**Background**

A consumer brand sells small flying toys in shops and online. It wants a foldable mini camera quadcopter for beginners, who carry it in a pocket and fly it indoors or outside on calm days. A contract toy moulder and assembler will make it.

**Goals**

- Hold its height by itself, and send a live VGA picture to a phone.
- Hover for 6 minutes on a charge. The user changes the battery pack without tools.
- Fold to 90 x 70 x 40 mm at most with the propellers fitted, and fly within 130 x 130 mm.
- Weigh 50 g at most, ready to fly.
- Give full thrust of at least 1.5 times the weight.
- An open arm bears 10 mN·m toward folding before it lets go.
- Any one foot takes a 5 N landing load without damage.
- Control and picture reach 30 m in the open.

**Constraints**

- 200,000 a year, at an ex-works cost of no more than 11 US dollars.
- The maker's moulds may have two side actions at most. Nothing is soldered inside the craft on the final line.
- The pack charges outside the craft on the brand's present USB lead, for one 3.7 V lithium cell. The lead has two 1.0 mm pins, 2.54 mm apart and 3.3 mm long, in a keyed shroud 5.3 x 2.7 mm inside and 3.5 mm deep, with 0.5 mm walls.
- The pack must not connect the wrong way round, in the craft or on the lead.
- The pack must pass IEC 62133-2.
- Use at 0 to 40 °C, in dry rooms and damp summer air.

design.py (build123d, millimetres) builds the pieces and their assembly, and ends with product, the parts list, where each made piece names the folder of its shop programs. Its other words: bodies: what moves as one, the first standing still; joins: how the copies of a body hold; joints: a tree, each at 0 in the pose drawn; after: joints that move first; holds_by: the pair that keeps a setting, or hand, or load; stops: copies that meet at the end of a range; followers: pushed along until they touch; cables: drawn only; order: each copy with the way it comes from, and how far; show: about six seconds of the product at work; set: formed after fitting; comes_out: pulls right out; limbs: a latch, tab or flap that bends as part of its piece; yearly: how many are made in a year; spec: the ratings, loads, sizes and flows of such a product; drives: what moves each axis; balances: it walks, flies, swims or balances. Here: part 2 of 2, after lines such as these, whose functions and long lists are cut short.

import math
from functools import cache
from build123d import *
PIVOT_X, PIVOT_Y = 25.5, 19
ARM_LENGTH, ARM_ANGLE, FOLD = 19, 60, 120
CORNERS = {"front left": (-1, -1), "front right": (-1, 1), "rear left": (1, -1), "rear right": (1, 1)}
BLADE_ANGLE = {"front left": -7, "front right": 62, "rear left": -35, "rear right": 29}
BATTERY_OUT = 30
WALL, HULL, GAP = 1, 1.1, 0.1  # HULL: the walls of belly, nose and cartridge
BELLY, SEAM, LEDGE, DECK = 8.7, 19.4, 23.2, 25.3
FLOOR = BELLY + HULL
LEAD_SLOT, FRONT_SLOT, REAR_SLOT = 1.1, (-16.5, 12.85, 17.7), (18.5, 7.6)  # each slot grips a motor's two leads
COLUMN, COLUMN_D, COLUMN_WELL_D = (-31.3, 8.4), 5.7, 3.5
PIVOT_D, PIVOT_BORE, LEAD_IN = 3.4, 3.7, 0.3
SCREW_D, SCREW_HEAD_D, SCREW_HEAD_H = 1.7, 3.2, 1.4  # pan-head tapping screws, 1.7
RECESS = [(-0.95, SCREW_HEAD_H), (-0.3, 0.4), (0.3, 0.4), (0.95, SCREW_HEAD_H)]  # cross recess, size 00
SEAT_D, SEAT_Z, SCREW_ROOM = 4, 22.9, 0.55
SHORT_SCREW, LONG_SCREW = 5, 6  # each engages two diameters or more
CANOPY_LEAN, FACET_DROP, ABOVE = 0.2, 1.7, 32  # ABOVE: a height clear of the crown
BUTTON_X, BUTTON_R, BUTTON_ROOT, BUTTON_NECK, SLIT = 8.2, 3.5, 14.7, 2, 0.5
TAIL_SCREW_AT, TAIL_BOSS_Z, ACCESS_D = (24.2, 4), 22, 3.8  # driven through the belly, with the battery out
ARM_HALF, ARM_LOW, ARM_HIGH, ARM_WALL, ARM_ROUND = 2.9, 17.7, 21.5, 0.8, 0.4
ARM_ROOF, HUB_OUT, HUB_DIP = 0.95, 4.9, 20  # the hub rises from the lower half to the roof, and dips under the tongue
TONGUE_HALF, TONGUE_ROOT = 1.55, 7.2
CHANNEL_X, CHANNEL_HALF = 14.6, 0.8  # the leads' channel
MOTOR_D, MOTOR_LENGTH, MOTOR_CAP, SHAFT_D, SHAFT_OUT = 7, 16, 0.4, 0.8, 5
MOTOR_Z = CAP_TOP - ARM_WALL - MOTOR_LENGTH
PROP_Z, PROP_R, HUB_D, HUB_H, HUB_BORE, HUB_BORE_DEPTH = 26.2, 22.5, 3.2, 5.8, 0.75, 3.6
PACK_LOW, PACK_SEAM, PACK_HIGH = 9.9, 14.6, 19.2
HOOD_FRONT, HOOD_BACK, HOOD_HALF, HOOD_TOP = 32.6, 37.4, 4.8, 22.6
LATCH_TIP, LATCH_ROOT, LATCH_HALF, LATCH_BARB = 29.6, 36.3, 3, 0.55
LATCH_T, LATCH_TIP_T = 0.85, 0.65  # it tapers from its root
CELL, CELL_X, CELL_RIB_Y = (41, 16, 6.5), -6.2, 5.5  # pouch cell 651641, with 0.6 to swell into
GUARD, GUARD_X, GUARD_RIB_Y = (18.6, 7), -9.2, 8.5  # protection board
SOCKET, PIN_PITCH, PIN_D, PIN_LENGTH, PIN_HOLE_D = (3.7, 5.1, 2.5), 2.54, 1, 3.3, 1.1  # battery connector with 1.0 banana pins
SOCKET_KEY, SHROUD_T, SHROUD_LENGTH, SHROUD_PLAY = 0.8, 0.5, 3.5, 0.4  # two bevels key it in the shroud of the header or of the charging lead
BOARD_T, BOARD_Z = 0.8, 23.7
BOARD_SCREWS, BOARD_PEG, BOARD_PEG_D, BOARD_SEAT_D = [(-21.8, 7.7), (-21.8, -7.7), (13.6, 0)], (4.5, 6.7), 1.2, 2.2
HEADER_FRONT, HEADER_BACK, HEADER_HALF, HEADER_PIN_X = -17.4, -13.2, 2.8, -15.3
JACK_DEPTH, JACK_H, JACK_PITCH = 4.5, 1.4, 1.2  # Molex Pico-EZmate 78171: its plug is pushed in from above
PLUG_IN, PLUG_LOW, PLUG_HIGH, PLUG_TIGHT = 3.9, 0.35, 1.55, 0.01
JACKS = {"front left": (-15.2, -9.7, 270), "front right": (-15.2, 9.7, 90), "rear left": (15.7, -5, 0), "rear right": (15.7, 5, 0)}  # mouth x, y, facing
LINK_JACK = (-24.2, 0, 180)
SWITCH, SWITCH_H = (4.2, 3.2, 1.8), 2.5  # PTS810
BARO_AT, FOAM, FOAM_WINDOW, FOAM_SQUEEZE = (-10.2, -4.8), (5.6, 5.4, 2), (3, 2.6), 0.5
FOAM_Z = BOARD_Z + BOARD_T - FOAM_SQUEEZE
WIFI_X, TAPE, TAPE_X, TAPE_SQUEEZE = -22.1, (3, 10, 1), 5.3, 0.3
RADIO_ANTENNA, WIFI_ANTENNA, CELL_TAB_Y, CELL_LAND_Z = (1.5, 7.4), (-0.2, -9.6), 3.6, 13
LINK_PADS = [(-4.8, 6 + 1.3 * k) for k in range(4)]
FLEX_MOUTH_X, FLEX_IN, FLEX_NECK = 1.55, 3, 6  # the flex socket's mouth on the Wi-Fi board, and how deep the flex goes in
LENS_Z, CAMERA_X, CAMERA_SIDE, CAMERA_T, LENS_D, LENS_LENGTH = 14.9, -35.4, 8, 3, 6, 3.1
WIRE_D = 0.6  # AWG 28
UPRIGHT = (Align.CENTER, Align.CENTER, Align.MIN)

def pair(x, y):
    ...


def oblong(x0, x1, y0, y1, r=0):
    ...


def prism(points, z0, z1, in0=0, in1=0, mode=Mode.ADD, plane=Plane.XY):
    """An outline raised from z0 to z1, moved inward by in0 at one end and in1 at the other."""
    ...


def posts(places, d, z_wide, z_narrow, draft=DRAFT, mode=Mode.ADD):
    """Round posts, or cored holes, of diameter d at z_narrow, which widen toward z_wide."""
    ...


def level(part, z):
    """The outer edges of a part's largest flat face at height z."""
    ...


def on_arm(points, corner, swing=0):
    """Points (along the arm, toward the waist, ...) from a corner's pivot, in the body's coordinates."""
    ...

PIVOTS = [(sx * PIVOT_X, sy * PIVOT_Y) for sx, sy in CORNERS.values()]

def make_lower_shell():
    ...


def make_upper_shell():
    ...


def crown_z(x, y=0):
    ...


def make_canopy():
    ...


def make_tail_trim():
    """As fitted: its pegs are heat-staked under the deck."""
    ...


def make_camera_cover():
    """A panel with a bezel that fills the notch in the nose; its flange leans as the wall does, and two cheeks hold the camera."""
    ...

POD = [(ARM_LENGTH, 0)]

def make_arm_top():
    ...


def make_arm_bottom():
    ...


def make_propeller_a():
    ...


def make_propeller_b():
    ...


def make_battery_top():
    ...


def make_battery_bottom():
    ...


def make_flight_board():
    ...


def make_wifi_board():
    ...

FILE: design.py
@cache
def make_protection_board():
    with BuildPart() as p:
        with BuildSketch():
            RectangleRounded(*GUARD, 0.5)
            with GridLocations(PIN_PITCH, 0, 2, 1):
                Circle(PIN_HOLE_D / 2, mode=Mode.SUBTRACT)
        extrude(amount=BOARD_T)
    return p.part


def foam_pad(length, width, thick):
    with BuildPart() as p:
        with BuildSketch():
            RectangleRounded(length, width, 0.5)
        extrude(amount=thick)
    return p.part


@cache
def make_barometer_foam():
    """A ring round the sensor, whose port lies free in its window."""
    with BuildPart() as p:
        add(foam_pad(*FOAM))
        add(foam_pad(*FOAM_WINDOW, FOAM[2]), mode=Mode.SUBTRACT)
    return p.part


@cache
def make_foam_tape():
    return foam_pad(*TAPE)


# ---- Bought parts


def make_screw(length):
    with BuildPart() as p:
        with BuildSketch(Plane.XZ) as half:
            Polygon((0, -length), (0.15, -length), (SCREW_D / 2, 1.36 - length), (SCREW_D / 2, 0), (SCREW_HEAD_D / 2, 0), (SCREW_HEAD_D / 2, SCREW_HEAD_H), (0, SCREW_HEAD_H), align=None)
            fillet(half.vertices().group_by(Axis.Y)[-1].sort_by(Axis.X)[-1], 0.6)
        revolve(axis=Axis.Z)
        for plane in (Plane.XZ, Plane.YZ):
            prism(RECESS, -0.2, 0.2, mode=Mode.SUBTRACT, plane=plane)
    return p.part


def make_motor_can():
    with BuildPart() as p:
        posts([(0, 0)], MOTOR_D, MOTOR_LENGTH, MOTOR_CAP, 0)
        fillet(level(p, MOTOR_LENGTH), 0.3)
        posts([(0, 0)], 2.2, MOTOR_LENGTH, MOTOR_LENGTH + 0.5, 0)
        posts([(0, 0)], SHAFT_D + 0.04, MOTOR_LENGTH + 0.5, MOTOR_CAP + 1, 0, Mode.SUBTRACT)
        posts([(-2, 0), (2, 0)], 0.6, MOTOR_LENGTH, MOTOR_LENGTH - 0.6, 0, Mode.SUBTRACT)
    return p.part


def make_motor_end_cap():
    with BuildPart() as p:
        posts([(0, 0)], MOTOR_D - 0.2, MOTOR_CAP, 0, 0)
    return p.part


def make_motor_rotor():
    with BuildPart() as p:
        posts([(0, 0)], SHAFT_D, MOTOR_LENGTH + SHAFT_OUT, MOTOR_CAP + 1.05, 0)
        chamfer(level(p, MOTOR_LENGTH + SHAFT_OUT), 0.1)
    return p.part


def make_cell():
    with BuildPart() as p:
        Box(*CELL, align=(Align.MIN, Align.CENTER, Align.MIN))
        fillet(p.edges(), 1)
    return p.part


def keyed_outline(z=0):
    """The battery socket seen along its pins: the two upper corners are bevelled."""
    half, high = SOCKET[1] / 2, SOCKET[2] / 2
    return [(-half, z - high), (half, z - high), (half, z + high - SOCKET_KEY), (half - SOCKET_KEY, z + high), (SOCKET_KEY - half, z + high), (-half, z + high - SOCKET_KEY)]


def make_battery_socket():
    with BuildPart() as p:
        prism(keyed_outline(), 0, SOCKET[0])
        chamfer(level(p, SOCKET[0]), LEAD_IN)
        poles = [(-PIN_PITCH / 2, 0), (PIN_PITCH / 2, 0)]
        posts(poles, PIN_D + 0.04, SOCKET[0], 0.4, 0, Mode.SUBTRACT)
        posts(poles, PIN_D + 0.04, SOCKET[0], SOCKET[0] - LEAD_IN, 45, Mode.SUBTRACT)
        posts(poles, PIN_D, 0, -BOARD_T - 0.4, 0)
    return p.part


def make_battery_header():
    """Hangs under the flight board; two banana pins point at the cartridge, inside a keyed shroud that meets it first."""
    drop, rim = PACK_SEAM - BOARD_Z, HEADER_BACK + SHROUD_LENGTH
    with BuildPart() as p:
        prism(oblong(HEADER_FRONT, HEADER_BACK, -HEADER_HALF, HEADER_HALF), drop - PIN_D / 2 - GAP, 0)
        with BuildSketch(Plane.YZ.offset(HEADER_BACK)):
            with Locations((0, drop)), GridLocations(PIN_PITCH, 0, 2, 1):
                Circle(PIN_D / 2)
        extrude(amount=PIN_LENGTH)
        chamfer(p.edges().group_by(Axis.X)[-1], 0.2)
        with BuildPart(mode=Mode.PRIVATE) as shroud:
            prism(keyed_outline(drop), HEADER_BACK - 0.8, rim, -GAP - SHROUD_T, -GAP - SHROUD_T, plane=Plane.YZ)
            prism(keyed_outline(drop), HEADER_BACK, rim, -GAP, -GAP, Mode.SUBTRACT, Plane.YZ)
            prism(keyed_outline(drop), rim - 0.5, rim, -GAP, -GAP - LEAD_IN, Mode.SUBTRACT, Plane.YZ)
        add(shroud.part)
        posts(pair(HEADER_PIN_X, PIN_PITCH / 2), PIN_D, 0, BOARD_T + 0.6, 0)
    return p.part


def plug_plan(ways):
    """A plug from above, and the well that takes it: shoulders hold it against its leads, and a cut corner keys it."""
    half = (ways * JACK_PITCH + 0.6) / 2
    return [(0, 0.3 - half), (0, half - 0.3), (-0.8, half - 0.3), (-0.8, half), (0.6 - PLUG_IN, half), (-PLUG_IN, half - 0.6), (-PLUG_IN, -half), (-0.8, -half), (-0.8, 0.3 - half)]


def make_jack(ways):
    half = (ways * JACK_PITCH + 1.8) / 2
    with BuildPart() as p:
        prism(oblong(-JACK_DEPTH, -2 * PLUG_TIGHT, -half, half), 0, JACK_H)
        prism(plug_plan(ways), PLUG_LOW, JACK_H, PLUG_TIGHT, PLUG_TIGHT, Mode.SUBTRACT)
    return p.part


def make_plug(ways):
    with BuildPart() as p:
        prism(plug_plan(ways), PLUG_LOW, PLUG_HIGH)
    return p.part


def make_switch():
    with BuildPart() as p:
        Box(*SWITCH, align=UPRIGHT)
        posts([(0, 0)], 2.1, SWITCH[2], 0.8, 0, Mode.SUBTRACT)
    return p.part


def make_switch_plunger():
    with BuildPart() as p:
        posts([(0, 0)], 2, SWITCH_H, 1.1, 0)
    return p.part


def make_camera():
    """It looks along z."""
    with BuildPart() as p:
        Box(CAMERA_SIDE, CAMERA_SIDE, CAMERA_T, align=(Align.CENTER, Align.CENTER, Align.MAX))
        Cylinder(LENS_D / 2, LENS_LENGTH, align=UPRIGHT)
        posts([(0, 0)], 1.2, LENS_LENGTH, LENS_LENGTH - 0.3, 50, Mode.SUBTRACT)
    return p.part


# ---- Places


def arm_place(corner):
    sx, sy = corner
    return Location((sx * PIVOT_X, sy * PIVOT_Y, 0), sy * (90 - sx * (90 - ARM_ANGLE)))


def motor_place(corner):
    return arm_place(corner) * Pos(ARM_LENGTH, 0, MOTOR_Z)


def prop_place(name):
    return Location((*on_arm(POD, CORNERS[name])[0], PROP_Z), BLADE_ANGLE[name])


def jack_place(x, y, facing):
    return Location((x, y, BOARD_Z + BOARD_T), facing)


PACK_PLACE = Pos(BATTERY_OUT, 0, 0)
GUARD_PLACE = PACK_PLACE * Location(Plane((GUARD_X + BOARD_T, 0, PACK_SEAM), x_dir=(0, -1, 0), z_dir=(-1, 0, 0)))
SHORT_SCREW_PLACES = [
    *(Pos(x, y, SEAT_Z) for x, y in PIVOTS),
    *(Pos(x, y, BOARD_Z + BOARD_T) for x, y in BOARD_SCREWS),
    *(Pos(x, y, TAIL_BOSS_Z - WALL) * Rot(180, 0, 0) for x, y in pair(*TAIL_SCREW_AT)),
]
WIFI_Z = FLOOR + TAPE[2]
# two strips carry the Wi-Fi board; the third pads the cell against the protection board, and the fourth presses the camera into its cover
TAPE_PLACES = [
    *(Pos(WIFI_X + way * TAPE_X, 0, FLOOR) for way in (-1, 1)),
    PACK_PLACE * Pos(CELL_X, 0, PACK_SEAM) * Rot(0, -90, 0),
    Pos(CAMERA_X + CAMERA_T, 0, LENS_Z) * Rot(0, 90, 0),
]

if __name__ == "__main__":
    can, end_cap, rotor = make_motor_can(), make_motor_end_cap(), make_motor_rotor()
    short_screw, long_screw = make_screw(SHORT_SCREW), make_screw(LONG_SCREW)
    motor_jack, motor_plug = make_jack(2), make_plug(2)
    assembly = Compound(children=[
        Location() * make_lower_shell(),  # Lower shell-1
        Location() * make_upper_shell(),  # Upper shell-1
        Location() * make_canopy(),  # Canopy-1
        Location() * make_tail_trim(),  # Tail trim-1
        Location() * make_camera_cover(),  # Camera cover-1
        *[arm_place(c) * make_arm_top() for c in CORNERS.values()],  # Arm top
        *[arm_place(c) * make_arm_bottom() for c in CORNERS.values()],  # Arm bottom
        *[motor_place(c) * can for c in CORNERS.values()],  # Motor can
        *[motor_place(c) * end_cap for c in CORNERS.values()],  # Motor end cap
        *[motor_place(c) * rotor for c in CORNERS.values()],  # Motor rotor
        *[prop_place(n) * make_propeller_a() for n in ("front left", "rear right")],  # Propeller A
        *[prop_place(n) * make_propeller_b() for n in ("front right", "rear left")],  # Propeller B
        *[place * short_screw for place in SHORT_SCREW_PLACES],  # Short screw
        *[Pos(x, y, SEAM - WALL) * Rot(180, 0, 0) * long_screw for x, y in pair(*COLUMN)],  # Long screw
        Pos(0, 0, BOARD_Z) * make_flight_board(),  # Flight board-1
        Pos(0, 0, BOARD_Z) * make_battery_header(),  # Battery header-1
        *[jack_place(*j) * motor_jack for j in JACKS.values()],  # Motor socket
        *[jack_place(*j) * motor_plug for j in JACKS.values()],  # Motor plug
        jack_place(*LINK_JACK) * make_jack(4),  # Link socket-1
        jack_place(*LINK_JACK) * make_plug(4),  # Link plug-1
        Pos(BUTTON_X, 0, BOARD_Z + BOARD_T) * make_switch(),  # Power switch-1
        Pos(BUTTON_X, 0, BOARD_Z + BOARD_T) * make_switch_plunger(),  # Switch plunger-1
        Pos(*BARO_AT, FOAM_Z) * make_barometer_foam(),  # Barometer foam-1
        *[place * make_foam_tape() for place in TAPE_PLACES],  # Foam tape
        Pos(WIFI_X, 0, WIFI_Z) * make_wifi_board(),  # Wi-Fi board-1
        Pos(CAMERA_X, 0, LENS_Z) * Rot(0, -90, 0) * make_camera(),  # Camera-1
        PACK_PLACE * make_battery_bottom(),  # Battery bottom-1
        PACK_PLACE * make_battery_top(),  # Battery top-1
        PACK_PLACE * Pos(CELL_X, 0, PACK_LOW + HULL) * make_cell(),  # Cell-1
        GUARD_PLACE * make_protection_board(),  # Protection board-1
        GUARD_PLACE * Pos(0, 0, BOARD_T) * make_battery_socket(),  # Battery socket-1
    ])


# ---- Joints, leads and the order of assembly


def copies(name, count):
    return [f"{name}-{k + 1}" for k in range(count)]


UP, DOWN, BACK, AHEAD = [0, 0, 1], [0, 0, -1], [1, 0, 0], [-1, 0, 0]
NUMBER = {name: k + 1 for k, name in enumerate(CORNERS)}
PROPELLER = {"front left": "Propeller A-1", "rear right": "Propeller A-2", "front right": "Propeller B-1", "rear left": "Propeller B-2"}
HAND = {name: sx * sy for name, (sx, sy) in CORNERS.items()}  # 1: the arm folds anticlockwise and its rotor turns clockwise
MOTOR = {name: [f"Motor can-{k}", f"Motor end cap-{k}", f"Motor rotor-{k}"] for name, k in NUMBER.items()}
SHORT_SCREWS = copies("Short screw", len(SHORT_SCREW_PLACES))
BUTTON_SWING = 3.4
FOLD_TORQUE = 0.01  # N m: the least that an open arm bears before it leaves its detent
LANDING = 5  # N on a foot: a hard landing, at about 50 g
PARK_ANGLE = 30  # of the blades to the body, so that they pass each other when folded


def blade_turn(name, heading):
    """How far a rotor turns, its own way round, until its blades lie at that heading."""
    return HAND[name] * (BLADE_ANGLE[name] - heading) % 180


def along_arm(name):
    return blade_turn(name, HAND[name] * ARM_ANGLE)


def parked(name):
    return blade_turn(name, -CORNERS[name][1] * PARK_ANGLE)


def arm_point(name, a, b, z, way):
    """A lead's point on an arm, and its direction there, given along the arm and toward the waist."""
    (x, y), (x2, y2) = on_arm([(a, b), (a + way[0], b + way[1])], CORNERS[name])
    return [f"arm {name}", [x, y, z], [x2 - x, y2 - y, way[2]]]


PLUG_Z = BOARD_Z + BOARD_T + (PLUG_LOW + PLUG_HIGH) / 2
BEND = 3 * WIRE_D + 0.05  # the leads' least radius


def motor_lead(name, pole, finish):
    """Out of the motor's foot, up the pod's rib, along the arm, round the hub and through its slot to the plug.

    It passes the hub on the side of the waist, so folding slackens it; the slack bows out between hub and slot, in the nose or on the tunnel's roof.
    """
    sx, sy = CORNERS[name]
    side = -pole * HAND[name]  # plus goes to pin 1 of every plug: a white lead to the rear or outer pin, a red one to the front or inner pin
    b, rise, run = side * (WIRE_D / 2 + 0.01), CHANNEL_X + 0.5, SEAM + WIRE_D / 2 + 0.03
    wrap = HUB_OUT / 2 + WIRE_D + 0.05 + b
    through = [
        arm_point(name, rise + 2 * BEND, b, MOTOR_Z, DOWN),
        arm_point(name, rise + BEND, b, MOTOR_Z - BEND, AHEAD),
        arm_point(name, rise, b, MOTOR_Z, UP),
        arm_point(name, rise, b, run - BEND, UP),
        arm_point(name, rise - BEND, b, run, AHEAD),
        arm_point(name, TONGUE_ROOT, b, run, AHEAD),
        arm_point(name, wrap * math.cos(math.radians(42)), wrap * math.sin(math.radians(42)), run, (-1, 1 / math.tan(math.radians(42)), 0)),
    ]
    x, y, _ = JACKS[name]
    pin = side * JACK_PITCH / 2
    if sx < 0:
        slot_x, slot_y, slot_z = FRONT_SLOT
        low = slot_z + WIRE_D / 2 + 0.03
        inside = [
            ((b - 22.7, 14.4, SEAM - 0.1), (-0.15, -1, -0.25)),
            ((-20.4, 11.8 + b, low + 0.3), (1, 0, -0.15)),
            ((slot_x - 0.6, slot_y + 0.8 * b, low), BACK),
            ((slot_x + 0.8, slot_y + 0.8 * b, low), BACK),
            ((slot_x + 3.2, slot_y - 0.3 + b, SEAM + WALL), (-0.1, -0.1, 1)),
            ((x + 1 + pin, abs(y) + 2.4, PLUG_Z - 2.1), (-0.3, -0.1, 1)),
            ((x + pin, abs(y), PLUG_Z), (0, -1, 0)),
        ]
    else:
        (slot_x, slot_y), low = REAR_SLOT, SEAM + WALL + WIRE_D / 2 + 0.03
        inside = [
            ((22.8 - b, 13.4, low), (0.2, -1, 0)),
            ((20.7 - b / 2, 10.8 + b, low), AHEAD),
            ((slot_x - 0.8 * b, slot_y + 0.8, low), (0, -1, 0)),
            ((slot_x - 0.8 * b, slot_y - 0.3, low), (0, -1, 0)),
            ((slot_x - b, abs(y) + pin - 0.5, PLUG_Z - 2.4), UP),
            ((x, abs(y) + pin, PLUG_Z), AHEAD),
        ]
    through += [["frame", [px, sy * py, pz], [u, sy * v, w]] for (px, py, pz), (u, v, w) in inside]
    return {"d": WIRE_D, "finish": finish, "through": through}


def link_lead(k, finish):
    """From a pad of the Wi-Fi board, over the camera's flex and up through the tray, to the link plug."""
    x, y = WIFI_X + LINK_PADS[k][0], JACK_PITCH * (k - 1.5)
    return {"d": WIRE_D, "finish": finish, "through": [
        ["frame", [x, LINK_PADS[k][1], WIFI_Z + BOARD_T], UP],
        ["frame", [x, (LINK_PADS[k][1] + y) / 2, LENS_Z - 0.1 + 0.4 * k], [0, -1, 0.5]],
        ["frame", [x, y, SEAM], UP],
        ["frame", [x, y, PLUG_Z - 2.2], UP],
        ["frame", [LINK_JACK[0], y, PLUG_Z], BACK]]}


def cell_tab(side, finish):
    """It leaves the foot of the pouch and is folded up onto its land."""
    x, y, z = BATTERY_OUT + GUARD_X + BOARD_T + 0.08, side * CELL_TAB_Y, PACK_LOW + HULL + 0.5
    return {"d": 0.15, "finish": finish, "through": [
        ["battery", [BATTERY_OUT + CELL_X + 0.1, y, z], AHEAD], ["battery", [x + 0.7, y, z], AHEAD], ["battery", [x, y, z + 0.7], UP], ["battery", [x, y, CELL_LAND_Z + 1], UP]]}


def camera_flex():
    """From the camera's lower edge, between its two ribs and over the processor, into the socket."""
    back, top = CAMERA_X + CAMERA_T, WIFI_Z + BOARD_T + 1.2
    return {"d": 0.15, "finish": "#c07820 plastic", "through": [
        ["frame", [back - 0.2, 0, LENS_Z - CAMERA_SIDE / 2], DOWN],
        ["frame", [back + 0.6, 0, FLOOR + 0.3], BACK],
        ["frame", [back + 1.6, 0, WIFI_Z + 0.5], UP],
        ["frame", [back + 3, 0, top], BACK],
        ["frame", [WIFI_X + FLEX_MOUTH_X + FLEX_IN, 0, top], BACK]]}


MOTOR_NAME = "coreless brushed DC motor 716, 3.7 V 2 A"
SWITCH_UNIT = {"bought": "tactile switch PTS810, 4.2 x 3.2 x 2.5", "material": "PA6"}
BLACK = {"material": "ABS", "finish": "black plastic"}
SPRINGY = {"material": "PA6", "finish": "black plastic"}  # for the pieces with detents, latches and snaps

product = {
    "name": "Folding mini camera quadcopter",
    "yearly": 200000,
    "balances": True,
    "pieces": {
        "Lower shell": {"folder": "lower_shell", **BLACK},
        "Upper shell": {"folder": "upper_shell", **BLACK},
        "Canopy": {"folder": "canopy", **BLACK},
        "Tail trim": {"folder": "tail_trim", "material": "ABS", "finish": "#d4d9e0 paint", "set": True},
        "Camera cover": {"folder": "camera_cover", **BLACK},
        "Arm top": {"folder": "arm_top", **SPRINGY},
        "Arm bottom": {"folder": "arm_bottom", **SPRINGY},
        "Propeller A": {"folder": "propeller_a", "material": "PP", "finish": "black plastic"},
        "Propeller B": {"folder": "propeller_b", "material": "PP", "finish": "black plastic"},
        "Battery top": {"folder": "battery_top", **SPRINGY},
        "Battery bottom": {"folder": "battery_bottom", **SPRINGY},
        "Flight board": {"folder": "flight_board", "material": "FR4", "finish": "green plastic"},
        "Wi-Fi board": {"folder": "wifi_board", "material": "FR4", "finish": "green plastic"},
        "Protection board": {"folder": "protection_board", "material": "FR4", "finish": "green plastic"},
        "Barometer foam": {"folder": "barometer_foam", "material": "foam", "finish": "dark grey foam"},
        "Foam tape": {"folder": "foam_tape", "material": "foam", "finish": "dark grey foam"},
        # two of the motors are made to turn clockwise and two anticlockwise; the rotor is drawn as its shaft, and the can carries the rest of the mass
        "Motor can": {"bought": MOTOR_NAME, "material": "steel", "finish": "nickel", "grams": 2.63},
        "Motor end cap": {"bought": MOTOR_NAME, "material": "PA6", "finish": "black plastic", "grams": 0.1},
        "Motor rotor": {"bought": MOTOR_NAME, "material": "steel", "finish": "steel", "grams": 0.07},
        "Cell": {"bought": "lithium polymer pouch cell 651641, 3.7 V 400 mAh 25C", "material": "aluminium", "finish": "aluminium", "grams": 9.3},
        "Camera": {"bought": "camera module OV3660, 8 x 8, JPEG output, with lens and 24-way flex", "material": "PC", "finish": "black plastic", "grams": 0.5},
        "Power switch": {**SWITCH_UNIT, "finish": "nickel", "grams": 0.05},
        "Switch plunger": {**SWITCH_UNIT, "finish": "black plastic", "grams": 0.01},
        "Battery header": {"bought": "right-angle battery plug, two 1.0 banana pins in a keyed shroud, 9 A", "material": "PA6", "finish": "black plastic", "grams": 0.3},
        "Battery socket": {"bought": "keyed battery socket for two 1.0 banana pins, 9 A", "material": "PA6", "finish": "black plastic", "grams": 0.1},
        "Motor socket": {"bought": "socket Molex Pico-EZmate 78171-0002, 2 poles, 2.5 A", "material": "PA6", "finish": "black plastic", "grams": 0.04},
        "Motor plug": {"bought": "plug Molex Pico-EZmate 78172-0002, 2 poles, 2.5 A", "material": "PA6", "finish": "black plastic", "grams": 0.02},
        "Link socket": {"bought": "socket Molex Pico-EZmate 78171-0004, 4 poles", "material": "PA6", "finish": "black plastic", "grams": 0.06},
        "Link plug": {"bought": "plug Molex Pico-EZmate 78172-0004, 4 poles", "material": "PA6", "finish": "black plastic", "grams": 0.04},
        "Short screw": {"bought": f"TAPPING {SCREW_D}x{SHORT_SCREW}", "finish": "nickel"},
        "Long screw": {"bought": f"TAPPING {SCREW_D}x{LONG_SCREW}", "finish": "nickel"},
    },
    "bodies": {
        "frame": ["Lower shell-1"],
        **{f"arm {n}": [f"Arm top-{k}", f"Arm bottom-{k}", *MOTOR[n][:2]] for n, k in NUMBER.items()},
        **{f"propeller {n}": [MOTOR[n][2], PROPELLER[n]] for n in CORNERS},
        "battery": ["Battery bottom-1", "Battery top-1", "Cell-1", "Foam tape-3", "Protection board-1", "Battery socket-1"],
        "plunger": ["Switch plunger-1"],
    },
    "joins": [
        ["Tail trim-1", "Upper shell-1", "stake"],
        *([f"Arm top-{k}", f"Arm bottom-{k}", how] for k in NUMBER.values() for how in ("press", "snap")),
        *([f"Motor can-{k}", f"Arm {half}-{k}", "press"] for k in NUMBER.values() for half in ("bottom", "top")),
        *([PROPELLER[n], MOTOR[n][2], "press"] for n in CORNERS),
        *([part, "Flight board-1", "solder"] for part in ["Battery header-1", "Link socket-1", "Power switch-1", *copies("Motor socket", 4)]),
        # the plugs hold by their own friction locks
        *([f"Motor plug-{k}", f"Motor socket-{k}", "press"] for k in NUMBER.values()),
        ["Link plug-1", "Link socket-1", "press"],
        # the foams are self-adhesive, and the cell lies on transfer tape
        # the barometer's ring of open-cell foam has its adhesive on top only, toward the canopy
        ["Barometer foam-1", "Canopy-1", "glue"],
        *([tape, other, "glue"] for tape in copies("Foam tape", 2) for other in ("Lower shell-1", "Wi-Fi board-1")),
        ["Cell-1", "Battery bottom-1", "glue"],
        # these two strips keep the liner on their outer face
        ["Foam tape-3", "Cell-1", "glue"],
        ["Foam tape-4", "Camera-1", "glue"],
        ["Battery top-1", "Battery bottom-1", "snap"],
        ["Battery socket-1", "Protection board-1", "solder"],
    ],
    "joints": [
        *({"name": f"fold {n}", "type": "hinge", "on": "frame", "moves": f"arm {n}", "at": [*PIVOTS[k - 1], SEAM], "axis": [0, 0, HAND[n]], "range": [0, FOLD],
           "after": {f"rotor {m}": along_arm(m) for m in CORNERS if CORNERS[m][1] == CORNERS[n][1]}, "holds_by": [f"detent {n}", "Upper shell-1"]} for n, k in NUMBER.items()),
        *({"name": f"rotor {n}", "type": "hinge", "on": f"arm {n}", "moves": f"propeller {n}", "at": [*on_arm(POD, c)[0], PROP_Z], "axis": [0, 0, -HAND[n]]} for n, c in CORNERS.items()),
        {"name": "battery slide", "type": "slide", "on": "frame", "moves": "battery", "at": [BATTERY_OUT, 0, PACK_SEAM], "axis": BACK, "range": [-BATTERY_OUT, 21],
         "comes_out": True, "holds_by": ["latch", "Upper shell-1"]},
        {"name": "switch", "type": "slide", "on": "frame", "moves": "plunger", "at": [BUTTON_X, 0, BOARD_Z + BOARD_T + SWITCH_H], "axis": DOWN, "range": [0, 0.3]},
    ],

    "limbs": [
        # only the keyhole tongue bends; its box also takes in four corners of the canopy outside the slit
        {"name": "button", "of": "Canopy-1", "box": [[BUTTON_X - BUTTON_R - 0.2, -BUTTON_R - 0.2, 24], [BUTTON_ROOT, BUTTON_R + 0.2, ABOVE]], "at": [BUTTON_ROOT, 0, crown_z(BUTTON_ROOT) - WALL / 2], "axis": [0, -1, 0], "range": [0, BUTTON_SWING]},
        {"name": "latch", "of": "Battery top-1", "box": [[LATCH_TIP - 0.1, -LATCH_HALF - 0.1, HOOD_TOP - LATCH_T - 0.1], [LATCH_ROOT - 0.05, LATCH_HALF + 0.1, HOOD_TOP + 1]], "at": [BATTERY_OUT + LATCH_ROOT, 0, HOOD_TOP - LATCH_T / 2], "axis": [0, -1, 0], "range": [0, 6]},
        *({"name": f"detent {n}", "of": f"Arm top-{k}", "box": [[PIVOT_BORE / 2 - 0.1, -TONGUE_HALF - 0.1, ARM_HIGH - ARM_ROOF - 0.1], [TONGUE_ROOT, TONGUE_HALF + 0.1, ARM_HIGH + 1]],
           "at": list((arm_place(CORNERS[n]) * Pos(TONGUE_ROOT, 0, ARM_HIGH - ARM_ROOF / 2)).position), "axis": list(-Plane(arm_place(CORNERS[n])).y_dir), "range": [0, 7.3]} for n, k in NUMBER.items()),
    ],
    "followers": [
        {"joint": "switch", "between": ["Switch plunger-1", "button"], "toward": -1},
        {"joint": "latch", "between": ["latch", "Upper shell-1"], "toward": -1},
        *({"joint": f"detent {n}", "between": [f"detent {n}", "Upper shell-1"], "toward": -1} for n in CORNERS),
    ],
    "stops": [
        *({"joint": f"fold {n}", "at": at, "between": [f"Arm bottom-{k}", "Lower shell-1"]} for n, k in NUMBER.items() for at in (0, FOLD)),
        {"joint": "battery slide", "at": -BATTERY_OUT, "between": ["Battery bottom-1", "Lower shell-1"]},
    ],
    # direct drives: 0.5 mN m at about 22,000 rpm in hover, 1.1 mN m at 30,000 rpm; each turns one way only
    "drives": [{"joint": f"rotor {n}", "by": [MOTOR[n][0], MOTOR[n][2]], "rated": 0.0005, "peak": 0.0011, "speed": 180000, "brake": False} for n in CORNERS],
    # Rails   VBAT  3.7 V, 3.6 A in hover, 8 A at full power, and held to 9 A on a full cell: cell, its two tabs, protection board (10 A fuse F1; Q1, Q2 cut off), socket, header J1
    #         +3V0  60 mA: regulator U5 of the flight board; the button turns it on and the controller holds it
    #         VIDEO 4 V, 450 mA: boost converter U6 of the flight board, which holds it down to 2.4 V at the cell, through the link J6
    #         +3V3  450 mA, and from it +2V8 100 mA for the camera: regulators U2 and U3 of the Wi-Fi board
    #         the cartridge is charged outside the craft, by a USB charging lead whose plug has the header's keyed shroud
    # Motors  front left J2 and Q1, front right J3 and Q2, rear left J4 and Q3, rear right J5 and Q4: 2 A each (2.3 on a full cell), two leads each, on plugs for 2.5 A
    #         all four plugs have one pin-out: VBAT on pin 1 (red or white), the switched lead on pin 2 (blue or black)
    # Sensors inertial U2 and barometer U3 on the controller's I2C; radio U4 on its SPI; camera on the flex to the Wi-Fi board's J2
    # Stop    SW1 carries only a signal: on a second press the controller lets +3V0 drop, and resistors pull the four gates low
    "cables": [
        *(motor_lead(n, pole, f"{colour} plastic") for n in CORNERS for pole, colour in zip((1, -1), ("red", "blue") if HAND[n] > 0 else ("white", "black"))),
        *(link_lead(k, f"{colour} plastic") for k, colour in enumerate(("green", "yellow", "black", "red"))),
        # the cell's two flat tabs and the camera's flex are drawn by their thickness
        cell_tab(1, "nickel"),
        cell_tab(-1, "nickel"),
        camera_flex(),
        # quarter-wave wire antennas of the radio and of the Wi-Fi board
        {"d": WIRE_D, "finish": "grey plastic", "through": [["frame", [*RADIO_ANTENNA, BOARD_Z + BOARD_T], UP], ["frame", [RADIO_ANTENNA[0] - 3, RADIO_ANTENNA[1] - 0.5, 26.7], AHEAD], ["frame", [RADIO_ANTENNA[0] - 28, 4, 26.4], AHEAD]]},
        {"d": WIRE_D, "finish": "grey plastic", "through": [["frame", [WIFI_X + WIFI_ANTENNA[0], WIFI_ANTENNA[1], WIFI_Z + BOARD_T], UP], *(["frame", [x, y, LENS_Z], [0, way, 0]] for x, y, way in ((-20, -6, 1), (-20, 6, 1), (-24, 6, -1), (-24, 0, -1)))]},
    ],
    "order": [
        {"put": ["Lower shell-1"]},
        {"put": copies("Foam tape", 2), "from": UP, "travel": 15},
        {"group": "camera", "steps": [{"put": ["Camera cover-1"]}, {"put": ["Camera-1"], "from": BACK, "travel": 7}, {"put": ["Foam tape-4"], "from": BACK, "travel": 3}]},
        # the flex is locked in its socket on the bench, and camera and board go in together; the link's stiff leads hold its plug upright
        {"put": ["@camera", "Wi-Fi board-1"], "from": UP, "travel": 15},
        # as each arm goes on, its leads are pressed into their slot, clear of the seam, with the plug standing upright behind it
        *(step for n, k in NUMBER.items() for step in (
            {"group": f"arm {n}", "steps": [{"put": [f"Arm bottom-{k}"]}, {"put": MOTOR[n], "from": UP, "travel": 14}, {"put": [f"Arm top-{k}"], "from": UP, "travel": 18}]},
            {"put": [f"@arm {n}"], "from": UP, "travel": 24})),
        {"group": "upper shell", "steps": [{"put": ["Upper shell-1"]}, {"put": ["Tail trim-1"], "from": UP, "travel": 8}]},
        # its windows pass over the five standing plugs, which are listed at the step where they are plugged in
        {"put": ["@upper shell"], "from": UP, "travel": 16},
        {"put": SHORT_SCREWS[:4], "from": UP, "travel": 8},
        {"group": "flight board", "steps": [
            {"put": ["Flight board-1"]},
            {"put": ["Power switch-1", "Switch plunger-1"], "from": UP, "travel": 4},
            {"put": [*copies("Motor socket", 4), "Link socket-1"], "from": UP, "travel": 4},
            {"put": ["Battery header-1"], "from": DOWN, "travel": 4}]},
        {"put": ["@flight board"], "from": UP, "travel": 18},
        {"put": SHORT_SCREWS[4:7], "from": UP, "travel": 8},
        {"put": [*copies("Motor plug", 4), "Link plug-1"], "from": UP, "travel": 6},
        {"group": "canopy", "steps": [{"put": ["Canopy-1"]}, {"put": ["Barometer foam-1"], "from": DOWN, "travel": 10}]},
        {"put": ["@canopy"], "from": UP, "travel": 14},
        {"put": [*copies("Long screw", 2), *SHORT_SCREWS[7:]], "from": DOWN, "travel": 19},
        {"group": "battery", "steps": [
            {"put": ["Battery bottom-1"]},
            {"group": "cell", "steps": [
                {"put": ["Cell-1"]},
                {"put": ["Foam tape-3"], "from": AHEAD, "travel": 3},
                {"group": "protection board", "steps": [{"put": ["Protection board-1"]}, {"put": ["Battery socket-1"], "from": AHEAD, "travel": 4}]},
                # the tabs are soldered on the bench, with the board lying flat before the cell; then it is folded up against the foam
                {"put": ["@protection board"], "from": AHEAD, "travel": 6}]},
            {"put": ["@cell"], "from": UP, "travel": 10},
            {"put": ["Battery top-1"], "from": UP, "travel": 8}]},
        {"put": ["@battery"], "from": BACK, "travel": 25},
        {"put": list(PROPELLER.values()), "from": UP, "travel": 6},
    ],
    "show": [
        {"move": {"battery slide": -BATTERY_OUT, **{f"rotor {n}": parked(n) for n in CORNERS}}, "seconds": 1},
        {"move": {**{f"fold {n}": FOLD for n in CORNERS}, **{f"rotor {n}": parked(n) + FOLD for n in CORNERS}}, "seconds": 1.2},
        {"move": {**{f"fold {n}": 0 for n in CORNERS}, **{f"rotor {n}": parked(n) for n in CORNERS}}, "seconds": 1.2},
        {"move": {"button": BUTTON_SWING}, "seconds": 0.3},
        {"move": {"button": 0}, "light": True, "seconds": 0.3},
        {"move": {f"rotor {n}": parked(n) + 2880 for n in CORNERS}, "seconds": 2.5, "steady": True},
    ],
    "spec": {"grams": 45, "volts": 3.7, "watts": 13.4, "run_hours": 0.1, "loads": [
        *({"joint": f"fold {n}", "newton_metres": FOLD_TORQUE} for n in CORNERS),
        *({"on": f"Arm bottom-{k}", "newtons": LANDING, "way": UP, "at": [*on_arm(POD, CORNERS[n])[0], 0]} for n, k in NUMBER.items())]},
}
